**Kick-off: two-finger angular air gripper**

One of our customers rents out small pick-and-place cells to factories. Its grippers come back scraped, re-plumbed by strangers and full of shop dust. It wants a double-acting pneumatic angular gripper that survives this and can be resealed on its own bench. We plan 1,500 a year. This is a middle-priced product: cost matters, but an early return costs the customer more.

**What it must do**
- Swing two fingers together, from -10 degrees (closed past parallel) to +30 degrees (open), measured between the fingers.
- Carry a 1 kg part by friction at 0.6 MPa, gripped 20 mm out from the finger pivots. Assume a friction coefficient of 0.2 and a safety factor of 4 for acceleration.
- Work from 0.15 to 0.7 MPa and hold 1.05 MPa proof pressure.
- Run at 150 cycles a minute.
- Take no damage when one jaw alone meets something solid at 0.7 MPa, 20 mm out from its pivot.

**What it must fit**
- Body within 60 x 36 mm in plan. Overall length up to 95 mm with bare fingers closed. Open fingers within 75 mm across.
- No more than 400 g, since it rides on light arms.
- M6 mounting screws into the base, the back or one narrow side. Adapter plates will be drilled to suit us. Nothing may stand out of a mounting face.
- Two M5 air ports, fed by the cell's 5/2 valve with flow controls.
- The cell's own 4 mm round cylinder switches must detect both end positions.
- Customers' jaws bolt to each finger with two M5 screws, 12 mm apart, from the inner or outer side.

**Surroundings and service**
Indoors, -5 to 60 degrees C, dry filtered air. Every seal that rubs must be replaceable with hand tools.

## Design

**How much air force does 1 kg take?**

Two jaws with friction 0.2 and a factor of 4 need 1 x 9.81 x 4 / (2 x 0.2) = 98 N each. I allow a tenth for friction in the seals and joints, so the mechanism must give 109 N a jaw at 0.6 MPa. At 20 mm that is 2.2 N m a finger.

The other load that matters is one jaw alone meeting a fixture. The whole piston force then goes through one finger, and nothing balances it sideways.

**Turning a stroke into two angles**

I put the piston on the centreline and make each finger a bell crank. Its long arm carries the jaw. Its short arm reaches inward to a cross pin on the piston rod, which both fingers share, so they can't get out of step. A link between rod and finger would avoid sliding, but it adds a pin and its play on each side. I choose open forks that slide on the cross pin.

With the arms pointing inward, pulling the rod closes the jaws. So the grip comes from the rod side of the piston, which has the smaller area. With pivots 18 mm off centre, the pull needed is 2 x 2.18 / 0.018 = 242 N, or 403 mm² at 0.6 MPa. Adding 78 mm² for a 10 mm rod gives a bore of 24.8 mm, so I take 25. A 20 mm bore with an 8 mm rod gives only 71 N a jaw before friction. A 32 mm bore with 2.5 mm walls is 37 mm thick, over the limit. Pivots at 15 mm would cut the grip by a sixth, and pivots at 22 mm with the same metal outside them would use the whole 60 mm of width.

Each finger swings 5 degrees in and 15 out, so the stroke is 18 x (tan 5 + tan 15) = 6.4 mm.

**Keeping the rod straight**

The rod ends in a flat tongue 4 mm thick, with the cross pin through it. The simple arrangement is one finger's fork on each side. But when one jaw takes everything at 0.7 MPa, 344 N acts about 4.5 mm off centre and cocks the rod with 1.5 N m. So I split each arm into two blades, one on each side of the tongue: an inner one of 2.55 mm and an outer one of 1.95 mm. They interleave with the other finger's blades. Each finger now pulls on both ends of the pin, and both fingers are the same piece, turned half round.

In that one-jaw case, at full opening, the fork carries 344 / cos 15 = 356 N. The inner blade takes about 63% of it, 225 N, by its shorter distance from the middle. With a lever of 2.6 mm to the fork's root, where the prong is 2.7 mm deep, that gives about 190 MPa. The line contact on the 5 mm pin is harsher: about 800 MPa with both jaws loaded at 0.7 MPa, and about 1,140 MPa with one. So the fingers are C45 with forks hardened to 52 HRC and ground, and the pin is 100Cr6 at 60 HRC. Rollers round this pin would end the sliding, but they would widen the fork and thin its prongs, so I leave them out.

Each finger turns with a brass bush on a hardened C45 pin. The one-jaw reaction there is about 490 N, or 7 MPa on the bush. The bush stands 0.12 mm proud of each flank, so brass takes the side thrust and the steel finger stays off the anodised cheeks. The pin is as long as the body is thick, because the back is a mounting face. Two M3 set screws from the narrow side lock it. A press fit would hold too, but every new rod seal would mean driving it out.

The fork's slope also pushes the rod sideways, with 344 x tan 15 = 92 N. That puts 208 N on the rod's guide and 116 N on the piston's. A phosphor bronze bush 4 mm long carries the first at 6 MPa, and a split POM wear ring the second at 2 MPa. The piston's lands stand 0.2 mm off the wall, so steel never touches the bore.

**A cylinder inside a 32 mm body**

I bore the cylinder straight into the body. Toward the wide faces the wall is 3.5 mm beside the 25 mm bore and 2.5 mm beside the rear cover's 27 mm seat, where proof pressure stresses it to about 1.05 x 27 / 5 = 6 MPa. The switch grooves have a narrow mouth and a round room behind it. Milling that undercut in every body is slow, and 1,500 a year pays for a die, so the body is sawn from a 6061 extrusion, then machined and anodised.

A screwed rear cover would need its screws in the corners, three of which go to the base's mounting threads and the lower port. A 27 mm circlip holds it instead. Proof pressure puts 573 mm² x 1.05 = 600 N on it, about 11 MPa on the groove's face. The cover has a threaded boss to draw it out by, which faces the base.

The front cover is pressed in from the base against a shoulder. Air and the opening stop both push it further home. Its O-ring sits on a narrower neck with its own bore, so the press fit never scrapes the sealing face.

The opening port leads into a 26 mm relief, which the piston seal passes untouched at assembly. The closing port enters beside the front cover's flange. In running, the seal crosses neither opening. Both airways are 2 mm.

The switches need a magnet. A 2 mm neodymium ring sits on the piston's hub in epoxy, under an aluminium washer. Piston and rod are 303 stainless, which doesn't draw the field away from the switches. A boss on the piston stops against the rear cover when closed, and a 1 mm NBR bumper meets the front cover when open.

The covers, piston, rod, bushes and pins are turned from bar, and the fingers and the spacer are milled. Forging or casting dies would hardly pay at this volume. The washer is laser-cut and the bumper die-cut. Seals, circlip, wear ring, magnet and screws are bought.

**Building it and opening it again**

The front cover goes in from the base with its bush and seals. The rod, with the cross pin already pressed in, drops through from the top, because the cheeks have no access hole for that pin. Each finger slides in from its side until its forks take the pin, then its pivot pin goes through. Bumper, washer and piston follow from the base. One M4 screw, tightened to 1.6 N m, clamps piston and washer to the rod while the inner blades keep the tongue from turning. Rear cover and circlip close it. The narrow side's spacer goes on last, with two M4 screws like the piston's.

For service, the piston seal comes out through the base with the fingers in place. The rod seal needs fingers and rod out, and is then hooked out through the rod's hole. Circlip pliers, hex keys, a punch and a seal pick are the hand tools. There is no wiring in the gripper; hoses and switches belong to the cell.

**Against the brief**

- Angles: met at nominal sizes, -10 to +30 degrees. An error of 0.1 mm at a stop shifts each finger by 0.3 degrees, and the bumper's squeeze adds a little at the open end.
- 1 kg at 0.6 MPa: 413 mm² x 0.6 / 2 x 18 / 20 = 111 N a jaw, about 100 N after friction, against 98 N. Not shown: the 2% in hand rests on my guess of a tenth. Friction above 12% calls for a larger bore, so it must be worked out and measured before release.
- 0.15 to 0.7 MPa: motion at the low end to be tested.
- 1.05 MPa proof: stresses are low, 6 MPa in the wall and 11 MPa at the circlip against a yield of about 240 MPa; leakage to be tested.
- 150 cycles a minute: a mean piston speed of 32 mm/s. To be tested, with fork wear.
- One jaw alone: the static stresses above are safe. The prong's 190 MPa, even doubled for the drilled root, is far below the 1,000 MPa that C45 exceeds at 52 HRC, and line contact dents only at about 1.6 times yield; knocks at speed and marking of the forks are to be tested.
- Size: met by the body at 52 x 32 mm (limit 60 x 36), the length at 84.3 mm closed (95), and the open fingers at 66 mm (75). With the narrow side's spacer it is 60 x 32 mm, met only if body and spacer get no plus tolerance there, which the model doesn't set yet.
- Mass: met, at an estimated 330 g without the spacer and 350 g with it, against 400 g, to be confirmed by weighing.
- Mounting threads, ports and jaw threads: met, with two M6 in each of the three faces, two M5 ports, and two M5 right through each finger, 12 mm apart.
- Clear mounting faces: met on the base, and on the back if each pivot pin is set flush there before it is locked; met on the narrow side with bare fingers, but missed there with a jaw on a finger's outer side. An open finger swings out past the body from about 56 mm above the base, so an adapter plate straight on that side would have to end lower. To free the plate, an 8 mm aluminium spacer is screwed on there: 26 + 8 = 34 mm from the middle clears the bare finger's 33, for mounting screws 8 mm longer and about 20 g. It ends 35 mm above the base, below the fingers' slot, so they still come out past it. A slot in it lets the switch behind be set before the plate goes on. A jaw on the finger's outer side still needs a plate that ends lower, so that miss stays open until the customer agrees to one.
- Switching at both ends: grooves and magnet are there; the field is to be tested.
- -5 to 60 degrees C: within NBR's range of about -30 to 100; cold sealing to be tested.
- Hand-tool reseal: to be tested. Both rubbing seals can be reached. A flat rear cover would give a tool nothing to pull on and might need a little air through the lower port to push it out, which could shoot it at someone. So the cover, at 3.25 mm too thin for a blind thread, has an M4 one in a boss on its outer face, inside the circlip and 0.5 mm short of the base, and one of the spacer's screws draws it out. A new rod seal must also fold in through a 10.3 mm hole.
- Cost: not costed; due before release.

Only air holds the grip, so a vented line drops the part. This hazard is open: the customer must still be asked to supply a small piloted check valve with the cell's hoses, straight in the closing port, with a hand vent to empty the cylinder before the circlip comes off; its holding time and its release at 0.15 MPa are to be tested.

Some weak spots remain to be settled. The slot is open to dust and relies on grease that can be renewed through it; it needs a cover or a rod wiper, neither in the model yet, unless a dust test shows that it lives without. Only its press fit holds the rod bush, and its grip at the loosest fit must be worked out. Strangers can swap the hoses, so the ports need marks, which aren't drawn yet. Longer jaws carry less: about 0.44 kg at the bare finger tips at 0.5 MPa.

design.py (build123d, millimetres) builds the pieces and their assembly, and ends with product, the parts list, where each made piece names the folder of its shop programs. Its other words: bodies: what moves as one, the first standing still; joins: how the copies of a body hold; joints: a tree, each at 0 in the pose drawn; flexible: thin and springy; stops: copies that meet at the end of a range; loops: pins that close a linkage; order: each copy with the way it comes from, and how far; show: about six seconds of the product at work; stands: false if it is held, hung or bolted down; mounted: what a wall, door or bench holds; along: threaded on before the wire is fixed; yearly: how many are made in a year; spec: the ratings, loads, sizes and flows of such a product; drives: what moves each axis; tools: tool points with their payload; tolerances: datums, sizes and fits that matter, by piece.

FILE: design.py
"""Double-acting angular pneumatic gripper: bore 25, fingers from -10 to +30 degrees, 0.15 to 0.7 MPa."""
from math import cos, pi, radians, sin, tan

from build123d import *


PITCH = {3: 0.5, 4: 0.7, 5: 0.8, 6: 1.0}  # ISO 261 coarse threads
DRILL_POINT = 140
THREAD_CHAMFER = 0.25
LEAD_ANGLE = 20  # of the lead-ins that squeeze a seal on its way in
EDGE = 0.3
SMALL_EDGE = 0.2  # beside a narrow face that bears

# Body
BODY_W, BODY_T, BODY_H = 52, 32, 58
BODY_EDGE = 0.5
SLOT_W, SLOT_FLOOR = 14, 36
GROOVE_D, GROOVE_DEPTH, GROOVE_MOUTH = 4.4, 4.8, 3.5  # C-slot for a 4 mm round cylinder switch
PIVOT_X, PIVOT_Z, PIVOT_D = 18, 45.5, 5
LOCK_M, LOCK_Y, LOCK_LENGTH = 3, 11.5, 4  # ISO 4026 set screws on the pivot pins
MOUNT_M, MOUNT_DEPTH = 6, 10  # M6 x 1 mounting threads in three faces
SIDE_MOUNT_Y, SIDE_MOUNT_Z = 10, 21.5
BACK_MOUNT_X, BACK_MOUNT_Z = 18, 30
BASE_MOUNT_X, BASE_MOUNT_Y = 18, 9  # on a diagonal, clear of the grooves and the opening port
PORT_M, PORT_DEPTH, PORT_CHAMFER = 5, 5.5, 0.4  # M5 x 0.8 pneumatic ports, sealed on the face
PORT_Y, OPEN_PORT_Z, CLOSE_PORT_Z = 9, 8.5, 28
AIRWAY_D, AIRWAY_DEPTH = 2, 18.6  # from each port into the bore

# Spacer between the narrow side and an adapter plate; it ends below the slot, so the fingers still come out past it
SPACER_T, SPACER_W, SPACER_FOOT, SPACER_TOP = 8, 30, 1, 35
SPACER_FACE = -BODY_W / 2 - SPACER_T
SPACER_HOLE_D, SPACER_SLOT_W, SPACER_SLOT_Z = 6.6, 6, 25  # the slot keeps the switch groove within reach
SPACER_SCREW_Y, SPACER_SCREW_HEIGHTS, SPACER_THREAD_DEPTH = -9, (8, 30), 9  # its screws are like the piston's

# Cylinder, from the base up
RING_Z, RING_GROOVE_D, RING_GROOVE_W = 2.1, 28.4, 1.3  # DIN 472 edge margin and groove for a 27 mm bore
RING_LEAD = 0.6  # on the groove's unloaded edge, which the rear cover's O-ring passes
REAR_SEAT_D, REAR_SEAT_TOP = 27, 6.7
RELIEF_D, RELIEF_TOP = 26, 9.6  # the opening airway ends in here, so the piston seal passes it untouched
BORE_D, BORE_TOP = 25, 29.5
FRONT_SEAT_D, FRONT_SEAT_TOP = 20, 32.4  # takes the front cover's press fit
NECK_HOLE_D, NECK_HOLE_TOP = 16, 37  # takes its O-ring, and runs out in the cheeks
BORE_LEAD = 1

# Finger, about its pivot: X outward, Z toward the tip
CLOSED_ANGLE, OPEN_ANGLE = 5, 15
FINGER_W = SLOT_W - 0.3
FINGER_OUT, FINGER_IN, FINGER_LENGTH = 5, 4, 38.5
HEEL = 2
JAW_M, JAW_FROM_TIP, JAW_PITCH = 5, 5, 12
ARM_H, ARM_LENGTH, ARM_ROOT_R = 11, 21.5, 3.5
ARM_TIP_H, ARM_TIP_R = 9, 1  # the prongs taper, and stay below the tongue's top when open
# Beyond its hub the arm is two forked blades, one each side of the rod's tongue, which interleave with the other
# finger's. So each finger bears on both ends of the cross pin, and neither twists nor cocks the rod.
HUB_LENGTH, INNER_BLADE_T = 11, 2.55
TONGUE_PLAY, BLADE_PLAY, BLADE_ROOT_R = 0.15, 0.2, 0.8
FORK_W, FORK_ROOT, FORK_RELIEF_D = 5.04, 16, 5.6
BUSH_D, BUSH_PRESS = 7.5, 0.03
BUSH_LENGTH = SLOT_W - 0.06  # its ends take the side thrust, and keep the finger off the cheeks
BUSH_BORE = PIVOT_D + 0.02  # closes to size as the bush is pressed in
PIN_D, PIN_LENGTH, PIN_CHAMFER = PIVOT_D - 0.03, BODY_T, 0.4

# Seals: bore and cord of the O-ring, root diameter and width of its groove
REAR_ORING, REAR_GROOVE = (25, 1), (25.4, 1.3)
PISTON_ORING, PISTON_GROOVE = (21, 2), (21.6, 2.5)
FRONT_ORING, FRONT_GROOVE = (14, 1), (14.4, 1.3)
SPIGOT_ORING, SPIGOT_GROOVE = (6, 1), (6.4, 1.3)
CUP_D, CUP_H, CUP_GROOVE_W = 14, 2.8, 3  # U-cup rod seal 10 x 14 x 2.8
CUP_LIP, CUP_FLARE, CUP_HOLLOW = 0.7, 0.2, 1.6

# Retaining ring DIN 472 27 x 1.2, as it sits in its groove
RING_T, RING_BACK, RING_ENDS = 1.2, 2.9, 1.5
RING_LUG, RING_HOLE_D, RING_GAP = 3.7, 2, 6.5

# Rear cover, with a threaded boss toward the base to draw it out by
REAR_D, REAR_T = REAR_SEAT_D - 0.07, 3.25
REAR_BOSS_D, REAR_BOSS_H, REAR_THREAD_DEPTH = 8, 2.8, 2.5  # the boss ends 0.5 short of the base

# Piston, from the face of its boss; wear ring, magnet, washer and bumper
BOSS_D, BOSS_H = 15, 3.15  # stops on the rear cover, with the skirt above the opening airway
PISTON_D = BORE_D - 0.4  # only the wear ring and the seal touch the bore
FIRST_LAND, LAND = 1, 0.8
WEAR_GROOVE = (21.9, 2.5)  # ISO 10766 bearing ring groove for a 25 mm bore
WEAR_D, WEAR_W, WEAR_GAP = BORE_D - 0.06, 2.4, 1
SEAL_GROOVE_Z = BOSS_H + FIRST_LAND + PISTON_GROOVE[1] / 2
WEAR_GROOVE_Z = SEAL_GROOVE_Z + PISTON_GROOVE[1] / 2 + LAND + WEAR_GROOVE[1] / 2
SKIRT_TOP = WEAR_GROOVE_Z + WEAR_GROOVE[1] / 2 + LAND
MAGNET_D, MAGNET_BORE, MAGNET_T = 24, 14, 2
PISTON_HUB_D, PISTON_H = MAGNET_BORE - 0.2, SKIRT_TOP + MAGNET_T + 0.15  # with room for the magnet's epoxy
SCREW_M, SCREW_LENGTH, SCREW_HEAD_D, SCREW_HEAD_H = 4, 12, 7, 4
SCREW_HOLE_D, SCREW_RECESS_D, SCREW_SEAT = 4.5, 7.5, 4.3  # the recess is too narrow for the rod's spigot
SOCKET_D, SOCKET_DEPTH = 8, 4.4  # the spigot stays clear of its floor
WASHER_HOLE_D, WASHER_T = 8.2, 0.91  # clamped between the piston's hub and the rod's shoulder
BUMPER_D, BUMPER_HOLE_D, BUMPER_T = 16, 9.2, 1

# Rod, from its shoulder
GUIDE_D = 10
ROD_D, ROD_LEAD = GUIDE_D - 0.04, 0.8
SPIGOT_D, SPIGOT_LENGTH, SPIGOT_GROOVE_Z = SOCKET_D - 0.04, 5, -3.4
ROD_THREAD_DEPTH = 10
TONGUE_T, TONGUE_ABOVE, TONGUE_BELOW, TONGUE_CHAMFER = 4, 6, 7.5, 1
CROSS_PIN_D, CROSS_PIN_LENGTH, CROSS_HOLE_D = 5, SLOT_W - 0.4, 4.98

# Front cover, from its underside, and rod bush
FRONT_D = FRONT_SEAT_D + 0.01  # 0.03 tight once both are anodised, the middle of H7/s6
FRONT_NECK_D = NECK_HOLE_D - 0.1  # slips into the bore in which its O-ring seals
FRONT_HOLE_D, FRONT_WALL = 10.3, 0.8  # the walls below and above the rod seal stay clear of the rod
FRONT_GROOVE_Z = 6.7
ROD_BUSH_D, ROD_BUSH_PRESS, ROD_BUSH_LENGTH = 12, 0.035, 4
ROD_BUSH_BORE = GUIDE_D + 0.02  # closes to size as the bush is pressed in
ROD_BUSH_SEAT = 2 * FRONT_WALL + CUP_GROOVE_W
FRONT_H = ROD_BUSH_SEAT + ROD_BUSH_LENGTH

# Limits of the press fits and of the fingers' side play, after coating
FRONT_BAND, ROD_BUSH_BAND = 0.021, 0.018  # IT7; anodising grows each face into its band
SIDE_PLAY_BAND = 0.01  # plus or minus, on each cheek of the slot and on each end of the pivot bush

# Heights in the gripper, fingers closed
SWING = CLOSED_ANGLE + OPEN_ANGLE
STROKE = round(PIVOT_X * (tan(radians(CLOSED_ANGLE)) + tan(radians(OPEN_ANGLE))), 1)
REAR_Z = RING_Z + RING_T
PISTON_Z = REAR_Z + REAR_T
WASHER_Z = PISTON_Z + PISTON_H
ROD_Z = WASHER_Z + WASHER_T
FRONT_Z = ROD_Z + BUMPER_T + STROKE
CROSS_PIN_Z = PIVOT_Z - PIVOT_X * tan(radians(CLOSED_ANGLE))
FRONT_T = FRONT_SEAT_TOP - FRONT_Z
ROD_EYE = CROSS_PIN_Z - ROD_Z
ROD_TOP = ROD_EYE + TONGUE_ABOVE
LOCK_DEPTH = BODY_W / 2 - PIVOT_X

# Faces of the blades, across the finger; the outer blade lies along the flank at -Y
INNER_BLADE_Y = TONGUE_T / 2 + TONGUE_PLAY
REBATE_Y = INNER_BLADE_Y + INNER_BLADE_T
OUTER_BLADE_Y = -REBATE_Y - BLADE_PLAY

# Mouths of the holes
PIVOTS = [(side * PIVOT_X, BODY_T / 2, PIVOT_Z) for side in (1, -1)]
LOCKS = {side: [(side * BODY_W / 2, y, PIVOT_Z) for y in (-LOCK_Y, LOCK_Y)] for side in (1, -1)}
PORTS = [(BODY_W / 2, PORT_Y, OPEN_PORT_Z), (BODY_W / 2, -PORT_Y, CLOSE_PORT_Z)]
SIDE_MOUNTS = [(-BODY_W / 2, side * SIDE_MOUNT_Y, SIDE_MOUNT_Z) for side in (1, -1)]
SPACER_SCREWS = [(-BODY_W / 2, SPACER_SCREW_Y, z) for z in SPACER_SCREW_HEIGHTS]
BACK_MOUNTS = [(side * BACK_MOUNT_X, BODY_T / 2, BACK_MOUNT_Z) for side in (1, -1)]
BASE_MOUNTS = [(side * BASE_MOUNT_X, -side * BASE_MOUNT_Y, 0) for side in (1, -1)]
JAW_HOLES = [FINGER_LENGTH - JAW_FROM_TIP - k * JAW_PITCH for k in (0, 1)]

ON_BASE = (Align.CENTER, Align.CENTER, Align.MIN)
FROM_TOP = (Align.CENTER, Align.CENTER, Align.MAX)


def lead(length):
    """Radial rise of a lead-in of this length."""
    return length * tan(radians(LEAD_ANGLE))


def drill_tip(d):
    return d / 2 / tan(radians(DRILL_POINT / 2))


def drill_depth(m, thread_depth):
    """A blind thread is drilled three pitches deeper than it is tapped."""
    return thread_depth + 3 * PITCH[m]


def half_section(points):
    """Section of a round piece from (radius, z) corners, to be revolved about Z."""
    with BuildSketch(Plane.XZ) as section:
        Polygon(*points, align=None)
    return section.sketch


def seal_groove(land_d, groove, z):
    """Corners of an outside O-ring groove centred on z, upward."""
    root_d, width = groove
    return [(land_d / 2, z - width / 2), (root_d / 2, z - width / 2),
            (root_d / 2, z + width / 2), (land_d / 2, z + width / 2)]


def tapped_hole(m, depth, mouth=THREAD_CHAMFER):
    """The room of a blind tapped hole that runs from the origin toward -Z."""
    core, bottom = m - PITCH[m], drill_depth(m, depth)
    with BuildPart() as hole:
        revolve(half_section([(0, 0), (0, -bottom - drill_tip(core)), (core / 2, -bottom), (core / 2, -depth),
                              (m / 2, -depth), (m / 2, -mouth), (m / 2 + mouth, 0)]), Axis.Z)
    return hole.part


def mouths(points, normal):
    return [Plane(origin=point, z_dir=normal).location for point in points]


def body_profile():
    """The extruded section, with a switch groove in each narrow side."""
    with BuildSketch() as profile:
        Rectangle(BODY_W, BODY_T)
        with PolarLocations(BODY_W / 2 - GROOVE_DEPTH + GROOVE_D / 2, 2):
            Circle(GROOVE_D / 2, mode=Mode.SUBTRACT)
            Rectangle(GROOVE_DEPTH, GROOVE_MOUTH, align=(Align.MIN, Align.CENTER), mode=Mode.SUBTRACT)
        fillet(profile.vertices(), BODY_EDGE)
    return profile.sketch


def cylinder_wall():
    """(radius, z) corners of the stepped bore, from the base up into the slot."""
    rear, relief, bore, front, neck = (d / 2 for d in (REAR_SEAT_D, RELIEF_D, BORE_D, FRONT_SEAT_D, NECK_HOLE_D))
    groove_top = RING_Z + RING_GROOVE_W
    return [(rear + lead(BORE_LEAD), 0), (rear, BORE_LEAD), (rear, RING_Z),
            (rear + lead(RING_LEAD), groove_top), (rear, groove_top + RING_LEAD), (rear, REAR_SEAT_TOP),
            (relief, REAR_SEAT_TOP), (relief, RELIEF_TOP),
            (bore, RELIEF_TOP + (relief - bore) / lead(1)), (bore, BORE_TOP),
            (front + EDGE, BORE_TOP), (front, BORE_TOP + EDGE), (front, FRONT_SEAT_TOP),
            (neck + lead(BORE_LEAD), FRONT_SEAT_TOP), (neck, FRONT_SEAT_TOP + BORE_LEAD), (neck, NECK_HOLE_TOP)]


def make_body():
    mount = tapped_hole(MOUNT_M, MOUNT_DEPTH)
    port = tapped_hole(PORT_M, PORT_DEPTH, PORT_CHAMFER)
    spacer_thread = tapped_hole(SCREW_M, SPACER_THREAD_DEPTH)
    with BuildPart() as body:
        extrude(body_profile(), BODY_H)
        # Chamfers round both ends
        with BuildPart(mode=Mode.INTERSECT) as envelope:
            Box(BODY_W, BODY_T, BODY_H, align=ON_BASE)
            chamfer(envelope.edges().filter_by(Plane.XY), BODY_EDGE)
        # Finger slot, chamfered at the top and round both narrow sides
        with Locations((0, 0, SLOT_FLOOR)):
            Box(BODY_W, SLOT_W, BODY_H, align=ON_BASE, mode=Mode.SUBTRACT)
        with BuildSketch(Plane.XY.offset(BODY_H)):
            Rectangle(2 * BODY_W, SLOT_W + 2 * BODY_EDGE)
        extrude(amount=-BODY_EDGE, taper=45, mode=Mode.SUBTRACT)
        for side in (1, -1):
            with BuildSketch(Plane((side * BODY_W / 2, 0, BODY_H), x_dir=(0, 1, 0), z_dir=(side, 0, 0))):
                Rectangle(SLOT_W + 2 * BODY_EDGE, 2 * (BODY_H - SLOT_FLOOR + BODY_EDGE))
            extrude(amount=-BODY_EDGE, taper=45, mode=Mode.SUBTRACT)
        # Cylinder bore, cover seats and ring groove
        revolve(half_section([(0, 0), *cylinder_wall(), (0, NECK_HOLE_TOP)]), Axis.Z, mode=Mode.SUBTRACT)
        with Locations((0, 0, RING_Z)):
            Cylinder(RING_GROOVE_D / 2, RING_GROOVE_W, align=ON_BASE, mode=Mode.SUBTRACT)
        # Pivot holes through both cheeks, and the set screws' threads into them
        fronts = [(x, -y, z) for x, y, z in PIVOTS]
        with Locations(*mouths(PIVOTS, (0, 1, 0)), *mouths(fronts, (0, -1, 0))):
            CounterSinkHole(PIVOT_D / 2, PIVOT_D / 2 + EDGE, BODY_T / 2, 90)
        with Locations(*mouths(LOCKS[1], (1, 0, 0)), *mouths(LOCKS[-1], (-1, 0, 0))):
            CounterSinkHole(LOCK_M / 2, LOCK_M / 2 + THREAD_CHAMFER, LOCK_DEPTH, 90)
        # Mounting threads in three faces
        with Locations(*mouths(SIDE_MOUNTS, (-1, 0, 0)), *mouths(BACK_MOUNTS, (0, 1, 0)),
                       *mouths(BASE_MOUNTS, (0, 0, -1))):
            add(mount, mode=Mode.SUBTRACT)
        # Threads for the spacer's own screws
        with Locations(*mouths(SPACER_SCREWS, (-1, 0, 0))):
            add(spacer_thread, mode=Mode.SUBTRACT)
        # Ports and airways
        with Locations(*mouths(PORTS, (1, 0, 0))):
            add(port, mode=Mode.SUBTRACT)
            Cylinder(AIRWAY_D / 2, AIRWAY_DEPTH, align=FROM_TOP, mode=Mode.SUBTRACT)
    return body.part


def make_spacer():
    """Drawn where it sits on the body."""
    with BuildPart() as spacer:
        with BuildSketch(Plane.YZ.offset(-BODY_W / 2)):
            with Locations((0, SPACER_FOOT)):
                Rectangle(SPACER_W, SPACER_TOP - SPACER_FOOT, align=(Align.CENTER, Align.MIN))
            with Locations((0, SPACER_SLOT_Z)):
                Circle(SPACER_SLOT_W / 2, mode=Mode.SUBTRACT)
                Rectangle(SPACER_SLOT_W, SPACER_SLOT_Z, align=(Align.CENTER, Align.MAX), mode=Mode.SUBTRACT)
        extrude(amount=-SPACER_T)
        chamfer(spacer.faces().filter_by(Axis.X).edges(), EDGE)
        # The host's mounting screws pass through; the spacer's own are sunk below its face
        with Locations(*mouths([(SPACER_FACE, y, z) for _, y, z in SIDE_MOUNTS], (-1, 0, 0))):
            Hole(SPACER_HOLE_D / 2)
        with Locations(*mouths([(SPACER_FACE, y, z) for _, y, z in SPACER_SCREWS], (-1, 0, 0))):
            CounterBoreHole(SCREW_HOLE_D / 2, SCREW_RECESS_D / 2, SCREW_SEAT)
    return spacer.part


def finger_outline():
    """The bell crank seen along its pivot."""
    arm, tip = ARM_H / 2, FINGER_LENGTH
    with BuildSketch(Plane.XZ) as outline:
        Polygon((-ARM_LENGTH, -ARM_TIP_H / 2), (-FORK_ROOT, -arm), (FINGER_OUT - HEEL, -arm),
                (FINGER_OUT, HEEL - arm), (FINGER_OUT, tip), (-FINGER_IN, tip), (-FINGER_IN, arm),
                (-FORK_ROOT, arm), (-ARM_LENGTH, ARM_TIP_H / 2), align=None)
        fillet(outline.vertices().sort_by_distance((-FINGER_IN, arm, 0))[0], ARM_ROOT_R)
        fillet(outline.vertices().group_by(Axis.X)[0], ARM_TIP_R)
        chamfer(outline.vertices().group_by(Axis.Y)[-1], EDGE)
    return outline.sketch


def make_finger():
    with BuildPart() as finger:
        extrude(finger_outline(), FINGER_W / 2, both=True)
        with Locations(Plane.XZ):
            Hole(BUSH_D / 2)
        flanks = finger.faces().filter_by(Axis.Y)
        chamfer(flanks.edges(), EDGE)
        # The gap between the blades, and the rebate for the other finger's outer blade
        with BuildSketch() as gaps:
            with Locations((-HUB_LENGTH, OUTER_BLADE_Y)):
                Rectangle(ARM_LENGTH, INNER_BLADE_Y - OUTER_BLADE_Y, align=(Align.MAX, Align.MIN))
            with Locations((-HUB_LENGTH, REBATE_Y)):
                Rectangle(ARM_LENGTH, FINGER_W, align=(Align.MAX, Align.MIN))
            fillet(gaps.vertices(), BLADE_ROOT_R)
        extrude(amount=ARM_H, both=True, mode=Mode.SUBTRACT)
        # Fork through both blades, with a drilled root into which the grinding wheel runs out
        with BuildSketch(Plane.XZ):
            with Locations((-FORK_ROOT, 0)):
                Circle(FORK_RELIEF_D / 2)
                Rectangle(ARM_LENGTH, FORK_W, align=(Align.MAX, Align.CENTER))
            with Locations((-ARM_LENGTH, 0)):
                RegularPolygon(FORK_W / 2 + EDGE, 4)
        extrude(amount=FINGER_W, both=True, mode=Mode.SUBTRACT)
        # Threads for the user's jaws
        with Locations(*mouths([(FINGER_OUT, 0, z) for z in JAW_HOLES], (1, 0, 0)),
                       *mouths([(-FINGER_IN, 0, z) for z in JAW_HOLES], (-1, 0, 0))):
            CounterSinkHole(JAW_M / 2, JAW_M / 2 + THREAD_CHAMFER, FINGER_OUT + FINGER_IN, 90)
    return finger.part


def plain_bush(outside, bore, length):
    with BuildPart() as bush:
        Cylinder(outside / 2, length)
        chamfer(bush.edges().filter_by(GeomType.CIRCLE), SMALL_EDGE)
        Hole(bore / 2)
        chamfer(bush.edges(Select.LAST).filter_by(GeomType.CIRCLE), EDGE)
    return bush.part


def plain_pin(d, length, edge):
    with BuildPart() as pin:
        Cylinder(d / 2, length)
        chamfer(pin.edges().filter_by(GeomType.CIRCLE), edge)
    return pin.part


def make_pivot_bush():
    return plain_bush(BUSH_D + BUSH_PRESS, BUSH_BORE, BUSH_LENGTH)


def make_rod_bush():
    return plain_bush(ROD_BUSH_D + ROD_BUSH_PRESS, ROD_BUSH_BORE, ROD_BUSH_LENGTH)


def make_pivot_pin():
    return plain_pin(PIN_D, PIN_LENGTH, PIN_CHAMFER)


def make_cross_pin():
    return plain_pin(CROSS_PIN_D, CROSS_PIN_LENGTH, EDGE)


def make_piston_rod():
    r, spigot = ROD_D / 2, SPIGOT_D / 2
    thread = tapped_hole(SCREW_M, ROD_THREAD_DEPTH)
    with BuildPart() as rod:
        revolve(half_section([(0, -SPIGOT_LENGTH), (spigot - EDGE, -SPIGOT_LENGTH), (spigot, EDGE - SPIGOT_LENGTH),
                              *seal_groove(SPIGOT_D, SPIGOT_GROOVE, SPIGOT_GROOVE_Z), (spigot, 0),
                              (r - lead(ROD_LEAD), 0), (r, ROD_LEAD), (r, ROD_TOP), (0, ROD_TOP)]), Axis.Z)
        chamfer(rod.edges().sort_by(Axis.Z)[-1], TONGUE_CHAMFER)
        # Two flats leave the tongue
        with BuildSketch(Plane.XY.offset(ROD_EYE - TONGUE_BELOW)):
            with GridLocations(0, TONGUE_T + GUIDE_D, 1, 2):
                Rectangle(GUIDE_D, GUIDE_D)
        extrude(amount=TONGUE_BELOW + TONGUE_ABOVE, mode=Mode.SUBTRACT)
        with Locations(*mouths([(0, TONGUE_T / 2, ROD_EYE)], (0, 1, 0))):
            CounterSinkHole(CROSS_HOLE_D / 2, CROSS_HOLE_D / 2 + EDGE, TONGUE_T, 90)
        with Locations(*mouths([(0, 0, -SPIGOT_LENGTH)], (0, 0, -1))):
            add(thread, mode=Mode.SUBTRACT)
    return rod.part


def make_piston():
    r, boss, hub, socket = PISTON_D / 2, BOSS_D / 2, PISTON_HUB_D / 2, SOCKET_D / 2
    with BuildPart() as piston:
        revolve(half_section([(0, 0), (boss - EDGE, 0), (boss, EDGE), (boss, BOSS_H),
                              (r - EDGE, BOSS_H), (r, BOSS_H + EDGE),
                              *seal_groove(PISTON_D, PISTON_GROOVE, SEAL_GROOVE_Z),
                              *seal_groove(PISTON_D, WEAR_GROOVE, WEAR_GROOVE_Z),
                              (r, SKIRT_TOP - EDGE), (r - EDGE, SKIRT_TOP), (hub, SKIRT_TOP),
                              (hub, PISTON_H - EDGE), (hub - EDGE, PISTON_H),
                              (socket + lead(ROD_LEAD), PISTON_H), (socket, PISTON_H - ROD_LEAD),
                              (socket, PISTON_H - SOCKET_DEPTH), (0, PISTON_H - SOCKET_DEPTH)]), Axis.Z)
        with Locations(*mouths([(0, 0, 0)], (0, 0, -1))):
            CounterBoreHole(SCREW_HOLE_D / 2, SCREW_RECESS_D / 2, SCREW_SEAT)
    return piston.part


def make_front_cover():
    r, neck, hole, seat = FRONT_D / 2, FRONT_NECK_D / 2, FRONT_HOLE_D / 2, ROD_BUSH_D / 2
    with BuildPart() as cover:
        revolve(half_section([(hole, EDGE), (hole + EDGE, 0), (r - EDGE, 0), (r, EDGE),
                              (r, FRONT_T - EDGE), (r - EDGE, FRONT_T), (neck, FRONT_T),
                              *seal_groove(FRONT_NECK_D, FRONT_GROOVE, FRONT_GROOVE_Z),
                              (neck, FRONT_H - EDGE), (neck - EDGE, FRONT_H), (seat + EDGE, FRONT_H),
                              (seat, FRONT_H - EDGE), (seat, ROD_BUSH_SEAT), (hole, ROD_BUSH_SEAT)]), Axis.Z)
        with Locations((0, 0, FRONT_WALL)):
            Cylinder(CUP_D / 2, CUP_GROOVE_W, align=ON_BASE, mode=Mode.SUBTRACT)
    return cover.part


def make_rear_cover():
    r, boss = REAR_D / 2, REAR_BOSS_D / 2
    thread = tapped_hole(SCREW_M, REAR_THREAD_DEPTH)
    with BuildPart() as cover:
        revolve(half_section([(0, -REAR_BOSS_H), (boss - EDGE, -REAR_BOSS_H), (boss, EDGE - REAR_BOSS_H), (boss, 0),
                              (r - SMALL_EDGE, 0), (r, SMALL_EDGE),
                              *seal_groove(REAR_D, REAR_GROOVE, REAR_T / 2),
                              (r, REAR_T - SMALL_EDGE), (r - SMALL_EDGE, REAR_T), (0, REAR_T)]), Axis.Z)
        with Locations(*mouths([(0, 0, -REAR_BOSS_H)], (0, 0, -1))):
            add(thread, mode=Mode.SUBTRACT)
    return cover.part


def make_magnet_washer():
    with BuildPart() as washer:
        Cylinder(MAGNET_D / 2, WASHER_T, align=ON_BASE)
        Hole(WASHER_HOLE_D / 2)
    return washer.part


def make_bumper():
    """Its hole is stretched over the rod."""
    with BuildPart() as bumper:
        Cylinder(BUMPER_D / 2, BUMPER_T, align=ON_BASE)
        Hole(BUMPER_HOLE_D / 2)
    return bumper.part


# Bought parts

def make_ring_magnet():
    with BuildPart() as magnet:
        Cylinder(MAGNET_D / 2, MAGNET_T, align=ON_BASE)
        Hole(MAGNET_BORE / 2)
        chamfer(magnet.edges().filter_by(GeomType.CIRCLE), EDGE)
    return magnet.part


def make_wear_ring():
    """Split, to spring over the piston's land."""
    with BuildPart() as ring:
        Cylinder(WEAR_D / 2, WEAR_W)
        Hole(WEAR_GROOVE[0] / 2)
        Box(WEAR_GAP, WEAR_D, WEAR_W, align=(Align.CENTER, Align.MIN, Align.CENTER), mode=Mode.SUBTRACT)
    return ring.part


def make_o_ring(bore, cord):
    with BuildPart() as ring:
        Torus((bore + cord) / 2, cord / 2)
    return ring.part


def make_rod_seal():
    """U-cup with its lips down, toward the pressure; they are drawn free, into the rod and the groove."""
    inner, outer = GUIDE_D / 2, CUP_D / 2
    middle = (inner + outer) / 2
    with BuildPart() as seal:
        revolve(half_section([(inner - CUP_FLARE, 0), (inner - CUP_FLARE + CUP_LIP, 0), (middle, CUP_HOLLOW),
                              (outer + CUP_FLARE - CUP_LIP, 0), (outer + CUP_FLARE, 0), (outer, CUP_HOLLOW),
                              (outer, CUP_H), (inner, CUP_H), (inner, CUP_HOLLOW)]), Axis.Z)
    return seal.part


def make_retaining_ring():
    r = RING_GROOVE_D / 2
    lug_x, lug_r = (RING_GAP + RING_LUG) / 2, r - RING_LUG / 2 - 0.1
    lug_y = -(lug_r ** 2 - lug_x ** 2) ** 0.5
    with BuildPart() as ring:
        with BuildSketch():
            Circle(r)
            with Locations((0, (RING_ENDS - RING_BACK) / 2)):
                Circle(r - (RING_BACK + RING_ENDS) / 2, mode=Mode.SUBTRACT)
            Rectangle(RING_GAP + EDGE, RING_GROOVE_D, align=(Align.CENTER, Align.MAX), mode=Mode.SUBTRACT)
            with Locations((lug_x, lug_y), (-lug_x, lug_y)):
                Circle(RING_LUG / 2)
                Circle(RING_HOLE_D / 2, mode=Mode.SUBTRACT)
        extrude(amount=RING_T)
    return ring.part


def make_piston_screw(key=3, key_depth=2.2):
    with BuildPart() as screw:
        Cylinder(SCREW_HEAD_D / 2, SCREW_HEAD_H, align=ON_BASE)
        Cylinder(SCREW_M / 2, SCREW_LENGTH, align=FROM_TOP)
        rims = screw.edges().filter_by(GeomType.CIRCLE).sort_by(Axis.Z)
        chamfer([rims[0], rims[-1]], PIN_CHAMFER)
        with BuildSketch(Plane.XY.offset(SCREW_HEAD_H)):
            RegularPolygon(key / 2, 6, major_radius=False)
        extrude(amount=-key_depth, mode=Mode.SUBTRACT)
    return screw.part


def make_set_screw(key=1.5, key_depth=1.6):
    with BuildPart() as screw:
        Cylinder(LOCK_M / 2, LOCK_LENGTH, align=FROM_TOP)
        chamfer(screw.edges().sort_by(Axis.Z)[0], PIN_CHAMFER)
        with BuildSketch():
            RegularPolygon(key / 2, 6, major_radius=False)
        extrude(amount=-key_depth, mode=Mode.SUBTRACT)
    return screw.part


if __name__ == "__main__":
    finger, bush, pivot_pin, set_screw = make_finger(), make_pivot_bush(), make_pivot_pin(), make_set_screw()
    right_pivot = Location((PIVOT_X, 0, PIVOT_Z), (0, -CLOSED_ANGLE, 0))
    left_pivot = Location((-PIVOT_X, 0, PIVOT_Z), (0, CLOSED_ANGLE, 180))
    pin_places = [Location((x, 0, z), (90, 0, 0)) for x, _, z in PIVOTS]
    lock_places = [Location((side * (PIVOT_X + PIN_D / 2 + LOCK_LENGTH), y, z), (0, side * 90, 0))
                   for side in LOCKS for _, y, z in LOCKS[side]]
    spacer_places = [Location((SPACER_FACE + SCREW_SEAT, y, z), (0, -90, 0)) for _, y, z in SPACER_SCREWS]
    assembly = Compound(children=[
        Location((0, 0, 0)) * make_body(),  # Body-1
        right_pivot * finger,  # Finger-1
        left_pivot * finger,  # Finger-2
        *[place * bush for place in pin_places],  # Pivot bush
        *[place * pivot_pin for place in pin_places],  # Pivot pin
        *[place * set_screw for place in lock_places],  # Set screw
        Location((0, 0, FRONT_Z)) * make_front_cover(),  # Front cover-1
        Location((0, 0, FRONT_Z + FRONT_GROOVE_Z)) * make_o_ring(*FRONT_ORING),  # Front cover O-ring-1
        Location((0, 0, FRONT_Z + FRONT_WALL + CUP_GROOVE_W - CUP_H)) * make_rod_seal(),  # Rod seal-1
        Location((0, 0, FRONT_Z + ROD_BUSH_SEAT + ROD_BUSH_LENGTH / 2)) * make_rod_bush(),  # Rod bush-1
        Location((0, 0, ROD_Z)) * make_piston_rod(),  # Piston rod-1
        Location((0, 0, CROSS_PIN_Z), (90, 0, 0)) * make_cross_pin(),  # Cross pin-1
        Location((0, 0, ROD_Z + SPIGOT_GROOVE_Z)) * make_o_ring(*SPIGOT_ORING),  # Spigot O-ring-1
        Location((0, 0, ROD_Z)) * make_bumper(),  # Bumper-1
        Location((0, 0, WASHER_Z)) * make_magnet_washer(),  # Magnet washer-1
        Location((0, 0, PISTON_Z + SKIRT_TOP)) * make_ring_magnet(),  # Ring magnet-1
        Location((0, 0, PISTON_Z)) * make_piston(),  # Piston-1
        Location((0, 0, PISTON_Z + SEAL_GROOVE_Z)) * make_o_ring(*PISTON_ORING),  # Piston seal-1
        Location((0, 0, PISTON_Z + WEAR_GROOVE_Z)) * make_wear_ring(),  # Wear ring-1
        Location((0, 0, PISTON_Z + SCREW_SEAT), (180, 0, 0)) * make_piston_screw(),  # Piston screw-1
        Location((0, 0, REAR_Z)) * make_rear_cover(),  # Rear cover-1
        Location((0, 0, REAR_Z + REAR_T / 2)) * make_o_ring(*REAR_ORING),  # Rear cover O-ring-1
        Location((0, 0, RING_Z)) * make_retaining_ring(),  # Retaining ring-1
        Location((0, 0, 0)) * make_spacer(),  # Spacer-1
        *[place * make_piston_screw() for place in spacer_places],  # Spacer screw
    ])

# At 0.5 MPa the piston pushes 245 N and pulls 206 N. On a 20 mm arm each jaw opens with 110 N and closes with 93 N
# before friction, and with about 100 N and 83 N after it.
RATED_MPA, MAX_MPA, PROOF_MPA = 0.5, 0.7, 1.05
PUSH_AREA = pi / 4 * BORE_D ** 2
PULL_AREA = PUSH_AREA - pi / 4 * ROD_D ** 2
GRIP_ARM = 20
GRIP_TORQUE = RATED_MPA * PULL_AREA / 2 * PIVOT_X
MAX_GRIP = round(MAX_MPA * PUSH_AREA / 2 * PIVOT_X / GRIP_ARM)
LEAN = radians(CLOSED_ANGLE)
GRIP_X = PIVOT_X - FINGER_IN * cos(LEAN) - GRIP_ARM * sin(LEAN)
GRIP_Z = PIVOT_Z - FINGER_IN * sin(LEAN) + GRIP_ARM * cos(LEAN)
HEIGHT = round(PIVOT_Z + FINGER_OUT * sin(LEAN) + FINGER_LENGTH * cos(LEAN), 1)
FINGERS = [(1, 1, "right finger"), (2, -1, "left finger")]  # copy, side, name
UP, DOWN = [0, 0, 1], [0, 0, -1]


def o_ring(size):
    return {"bought": "ORING {}x{}".format(*size), "material": "rubber NBR", "finish": "black rubber"}


def fork_way(side):
    return [side * cos(LEAN), 0, sin(LEAN)]


# Supply: air from the host's 5/2 valve. The lower port feeds the full piston face and opens the fingers; the upper
# port feeds the rod side and closes them. The gripper has no electric part: the ring magnet trips the host's
# switches, which slide into the two grooves. Only the air holds the grip.
# Lubrication: bore, seals, wear ring and rod bush are greased for life with lithium soap grease, NLGI 2. Forks, cross
# pin, pivot bushes and their ends take lithium grease with MoS2, which is renewed through the open slot.
product = {
    "name": "Angular pneumatic gripper, 25 mm bore, 30 degrees",
    "yearly": 1500,  # estimate for this one size
    "pieces": {
        "Body": {"folder": "body", "material": "aluminium 6061-T6", "finish": "anodised aluminium"},
        "Finger": {"folder": "finger", "material": "steel C45", "finish": "blackened steel"},
        "Pivot bush": {"folder": "pivot_bush", "material": "brass C360", "finish": "brass"},
        "Pivot pin": {"folder": "pivot_pin", "material": "steel C45", "finish": "steel"},
        "Cross pin": {"folder": "cross_pin", "material": "bearing steel 100Cr6", "finish": "steel"},
        "Rod bush": {"folder": "rod_bush", "material": "phosphor bronze", "finish": "bronze"},
        "Piston rod": {"folder": "piston_rod", "material": "stainless steel 303", "finish": "stainless steel"},
        "Piston": {"folder": "piston", "material": "stainless steel 303", "finish": "stainless steel"},
        "Front cover": {"folder": "front_cover", "material": "aluminium 6061-T6", "finish": "anodised aluminium"},
        "Rear cover": {"folder": "rear_cover", "material": "aluminium 6061-T6", "finish": "anodised aluminium"},
        "Magnet washer": {"folder": "magnet_washer", "material": "aluminium 6061-T6", "finish": "aluminium"},
        "Bumper": {"folder": "bumper", "material": "rubber NBR", "finish": "black rubber"},
        "Spacer": {"folder": "spacer", "material": "aluminium 6061-T6", "finish": "anodised aluminium"},
        "Ring magnet": {"bought": f"ring magnet {MAGNET_D} x {MAGNET_BORE} x {MAGNET_T}, NdFeB, nickel plated, axial",
                        "material": "neodymium", "finish": "nickel", "grams": 4.4},
        "Wear ring": {"bought": f"split piston wear ring {BORE_D} x {WEAR_GROOVE[0]} x {WEAR_W}, POM", "flexible": True,
                      "material": "acetal (POM)", "finish": "white plastic", "grams": 0.4},
        "Rod seal": {"bought": f"pneumatic U-cup lip seal {GUIDE_D} x {CUP_D} x {CUP_H}, NBR",
                     "material": "rubber NBR", "finish": "black rubber", "grams": 0.3},
        "Retaining ring": {"bought": f"internal circlip DIN 472 {REAR_SEAT_D} x {RING_T}", "flexible": True,
                           "material": "spring steel", "finish": "blackened steel", "grams": 1.7},
        "Piston seal": o_ring(PISTON_ORING),
        "Front cover O-ring": o_ring(FRONT_ORING),
        "Rear cover O-ring": o_ring(REAR_ORING),
        "Spigot O-ring": o_ring(SPIGOT_ORING),
        # All the screws go in with threadlocker, the piston screw at 1.6 N m with the fingers held parallel;
        "Piston screw": {"bought": f"ISO4762 M{SCREW_M}x{SCREW_LENGTH}"},
        "Spacer screw": {"bought": f"ISO4762 M{SCREW_M}x{SCREW_LENGTH}"},
        "Set screw": {"bought": f"ISO4026 M{LOCK_M}x{LOCK_LENGTH}", "finish": "blackened steel"},
    },
    "bodies": {
        "frame": ["Body-1"],
        "piston": ["Piston-1", "Piston seal-1", "Piston screw-1", "Ring magnet-1", "Magnet washer-1", "Bumper-1",
                   "Wear ring-1", "Piston rod-1", "Spigot O-ring-1", "Cross pin-1"],
        **{name: [f"Finger-{n}", f"Pivot bush-{n}"] for n, _, name in FINGERS},
    },
    "joins": [
        ["Front cover-1", "Body-1", "press"],
        ["Rod bush-1", "Front cover-1", "press"],
        ["Cross pin-1", "Piston rod-1", "press"],  # like the pivot bushes, to a depth stop that centres it
        ["Ring magnet-1", "Piston-1", "glue"],  # bedded in epoxy on its bore and underside
        ["Bumper-1", "Piston rod-1", "press"],  # stretched on by hand
        *[[f"Pivot bush-{n}", f"Finger-{n}", "press"] for n, _, _ in FINGERS],
    ],
    "tolerances": {
        "Body": {"features": [
            {"at": [FRONT_SEAT_D / 2, 0, (BORE_TOP + FRONT_SEAT_TOP) / 2], "size": [-FRONT_BAND, 0]},
            *[{"at": [0, side * SLOT_W / 2, PIVOT_Z], "place": SIDE_PLAY_BAND} for side in (1, -1)]]},
        "Front cover": {"features": [
            {"at": [FRONT_D / 2, 0, FRONT_T / 2], "size": [0, FRONT_BAND]},
            {"at": [ROD_BUSH_D / 2, 0, FRONT_H - ROD_BUSH_LENGTH / 2], "size": [-ROD_BUSH_BAND, 0]}]},
        "Rod bush": {"features": [{"at": [(ROD_BUSH_D + ROD_BUSH_PRESS) / 2, 0, 0], "size": "h7"}]},
        "Finger": {"features": [{"at": [BUSH_D / 2, 0, 0], "size": "H8"}]},
        "Pivot bush": {"features": [
            {"at": [(BUSH_D + BUSH_PRESS) / 2, 0, 0], "size": "js6"},
            *[{"at": [(BUSH_D + BUSH_BORE) / 4, 0, side * BUSH_LENGTH / 2], "place": SIDE_PLAY_BAND}
              for side in (1, -1)]]},
    },
    "joints": [
        # The rod runs in its bush and the piston on its wear ring; the forks keep the cross pin square
        {"name": "stroke", "type": "slide", "on": "frame", "moves": "piston",
         "at": [0, 0, FRONT_Z], "axis": UP, "range": [0, STROKE]},
        *[{"name": name, "type": "hinge", "on": "frame", "moves": name,
           "at": [side * PIVOT_X, 0, PIVOT_Z], "axis": [0, side, 0], "range": [0, SWING]}
          for _, side, name in FINGERS],
    ],
    "loops": [{"type": "slot", "between": [name, "piston"], "at": [0, 0, CROSS_PIN_Z], "axis": [0, 1, 0],
               "along": fork_way(side)} for _, side, name in FINGERS],
    "stops": [
        {"joint": "stroke", "at": 0, "between": ["Piston-1", "Rear cover-1"]},
        {"joint": "stroke", "at": STROKE, "between": ["Bumper-1", "Front cover-1"]},
    ],
    # Rated on the weaker, closing stroke; the host's flow controls set the speed
    "drives": [{"joint": "stroke", "by": ["Body-1", "Piston-1"], "rated": round(RATED_MPA * PULL_AREA),
                "peak": round(MAX_MPA * PULL_AREA), "speed": 130, "brake": False}],
    # The two jaws share a part of up to 1 kg on the 20 mm arm at which grip forces are quoted. An estimate: with a
    # friction of 0.2 and a safety factor of 4 for acceleration, they carry 34 kg x MPa / arm in mm. So the full 1 kg
    # needs 0.6 MPa; at the finger tips they carry 0.44 kg at 0.5 MPa and 0.6 kg at 0.7 MPa.
    "tools": [{"on": f"Finger-{n}", "at": [side * GRIP_X, 0, GRIP_Z], "payload_kg": 0.5} for n, side, _ in FINGERS],
    "order": [
        {"put": ["Body-1"]},
        {"group": "guide", "steps": [
            {"put": ["Front cover-1"]},
            {"put": ["Rod bush-1"], "from": UP, "travel": 10},
            {"put": ["Rod seal-1"], "from": DOWN, "travel": 10},
            {"put": ["Front cover O-ring-1"], "from": UP, "travel": 10}]},
        {"put": ["@guide"], "from": DOWN, "travel": 40},
        {"group": "rod", "steps": [
            {"put": ["Piston rod-1"]},
            {"put": ["Cross pin-1"], "from": [0, 1, 0], "travel": 15},
            {"put": ["Spigot O-ring-1"], "from": DOWN, "travel": 10}]},
        {"put": ["@rod"], "from": UP, "travel": 45},
        *[step for n, side, name in FINGERS for step in (
            {"group": name, "steps": [
                {"put": [f"Finger-{n}"]},
                {"put": [f"Pivot bush-{n}"], "from": [0, side, 0], "travel": 20}]},
            {"put": [f"@{name}"], "from": fork_way(side), "travel": 35},
            {"put": [f"Pivot pin-{n}"], "from": [0, 1, 0], "travel": 35},
            {"put": [f"Set screw-{2 * n - 1}", f"Set screw-{2 * n}"], "from": [side, 0, 0], "travel": 10})],
        {"put": ["Bumper-1"], "from": DOWN, "travel": 30},
        {"put": ["Magnet washer-1"], "from": DOWN, "travel": 30},
        {"group": "piston", "steps": [
            {"put": ["Piston-1"]},
            {"put": ["Ring magnet-1"], "from": UP, "travel": 10},
            {"put": ["Wear ring-1"], "from": DOWN, "travel": 15},
            {"put": ["Piston seal-1"], "from": DOWN, "travel": 10}]},
        {"put": ["@piston"], "from": DOWN, "travel": 25},
        {"put": ["Piston screw-1"], "from": DOWN, "travel": 30},
        {"group": "cover", "steps": [
            {"put": ["Rear cover-1"]},
            {"put": ["Rear cover O-ring-1"], "from": UP, "travel": 10}]},
        {"put": ["@cover"], "from": DOWN, "travel": 15},
        {"put": ["Retaining ring-1"], "from": DOWN, "travel": 10},
        {"put": ["Spacer-1"], "from": [-1, 0, 0], "travel": 15},
        {"put": ["Spacer screw-1", "Spacer screw-2"], "from": [-1, 0, 0], "travel": 25},
    ],
    "show": [{"move": {"stroke": at}, "seconds": seconds}
             for seconds in (1.5, 0.9, 0.4, 0.2) for at in (STROKE, 0)],
    "stands": False,  # in use it is screwed to its host by one of three faces
    "mounted": ["Body-1"],
    "spec": {
        "size": [BODY_W + SPACER_T, BODY_T, HEIGHT],
        "grams": 350,
        "mates": [["Body-1", f"M{PORT_M}"], ["Body-1", f"M{MOUNT_M}"],
                  ["Finger-1", f"M{JAW_M}"], ["Finger-2", f"M{JAW_M}"]],
        "work": [{"drive": "stroke", "by": "fluid", "out": name, "travel": SWING, "newtons": round(GRIP_TORQUE),
                  "rated": round(RATED_MPA * PULL_AREA)} for _, _, name in FINGERS],
        "loads": [{"in": "Body-1", "bar": 10 * PROOF_MPA},
                  *[{"on": f"Finger-{n}", "newtons": MAX_GRIP, "way": fork_way(side), "at": [side * GRIP_X, 0, GRIP_Z]}
                    for n, side, _ in FINGERS]],
        # Each port to its own chamber
        "flows": [{"of": "air", "bar": 10 * MAX_MPA, "in": [x - 1, y, z], "out": [1 - BORE_D / 2, 0, z],
                   "bore": 1.5} for x, y, z in PORTS],
    },
}
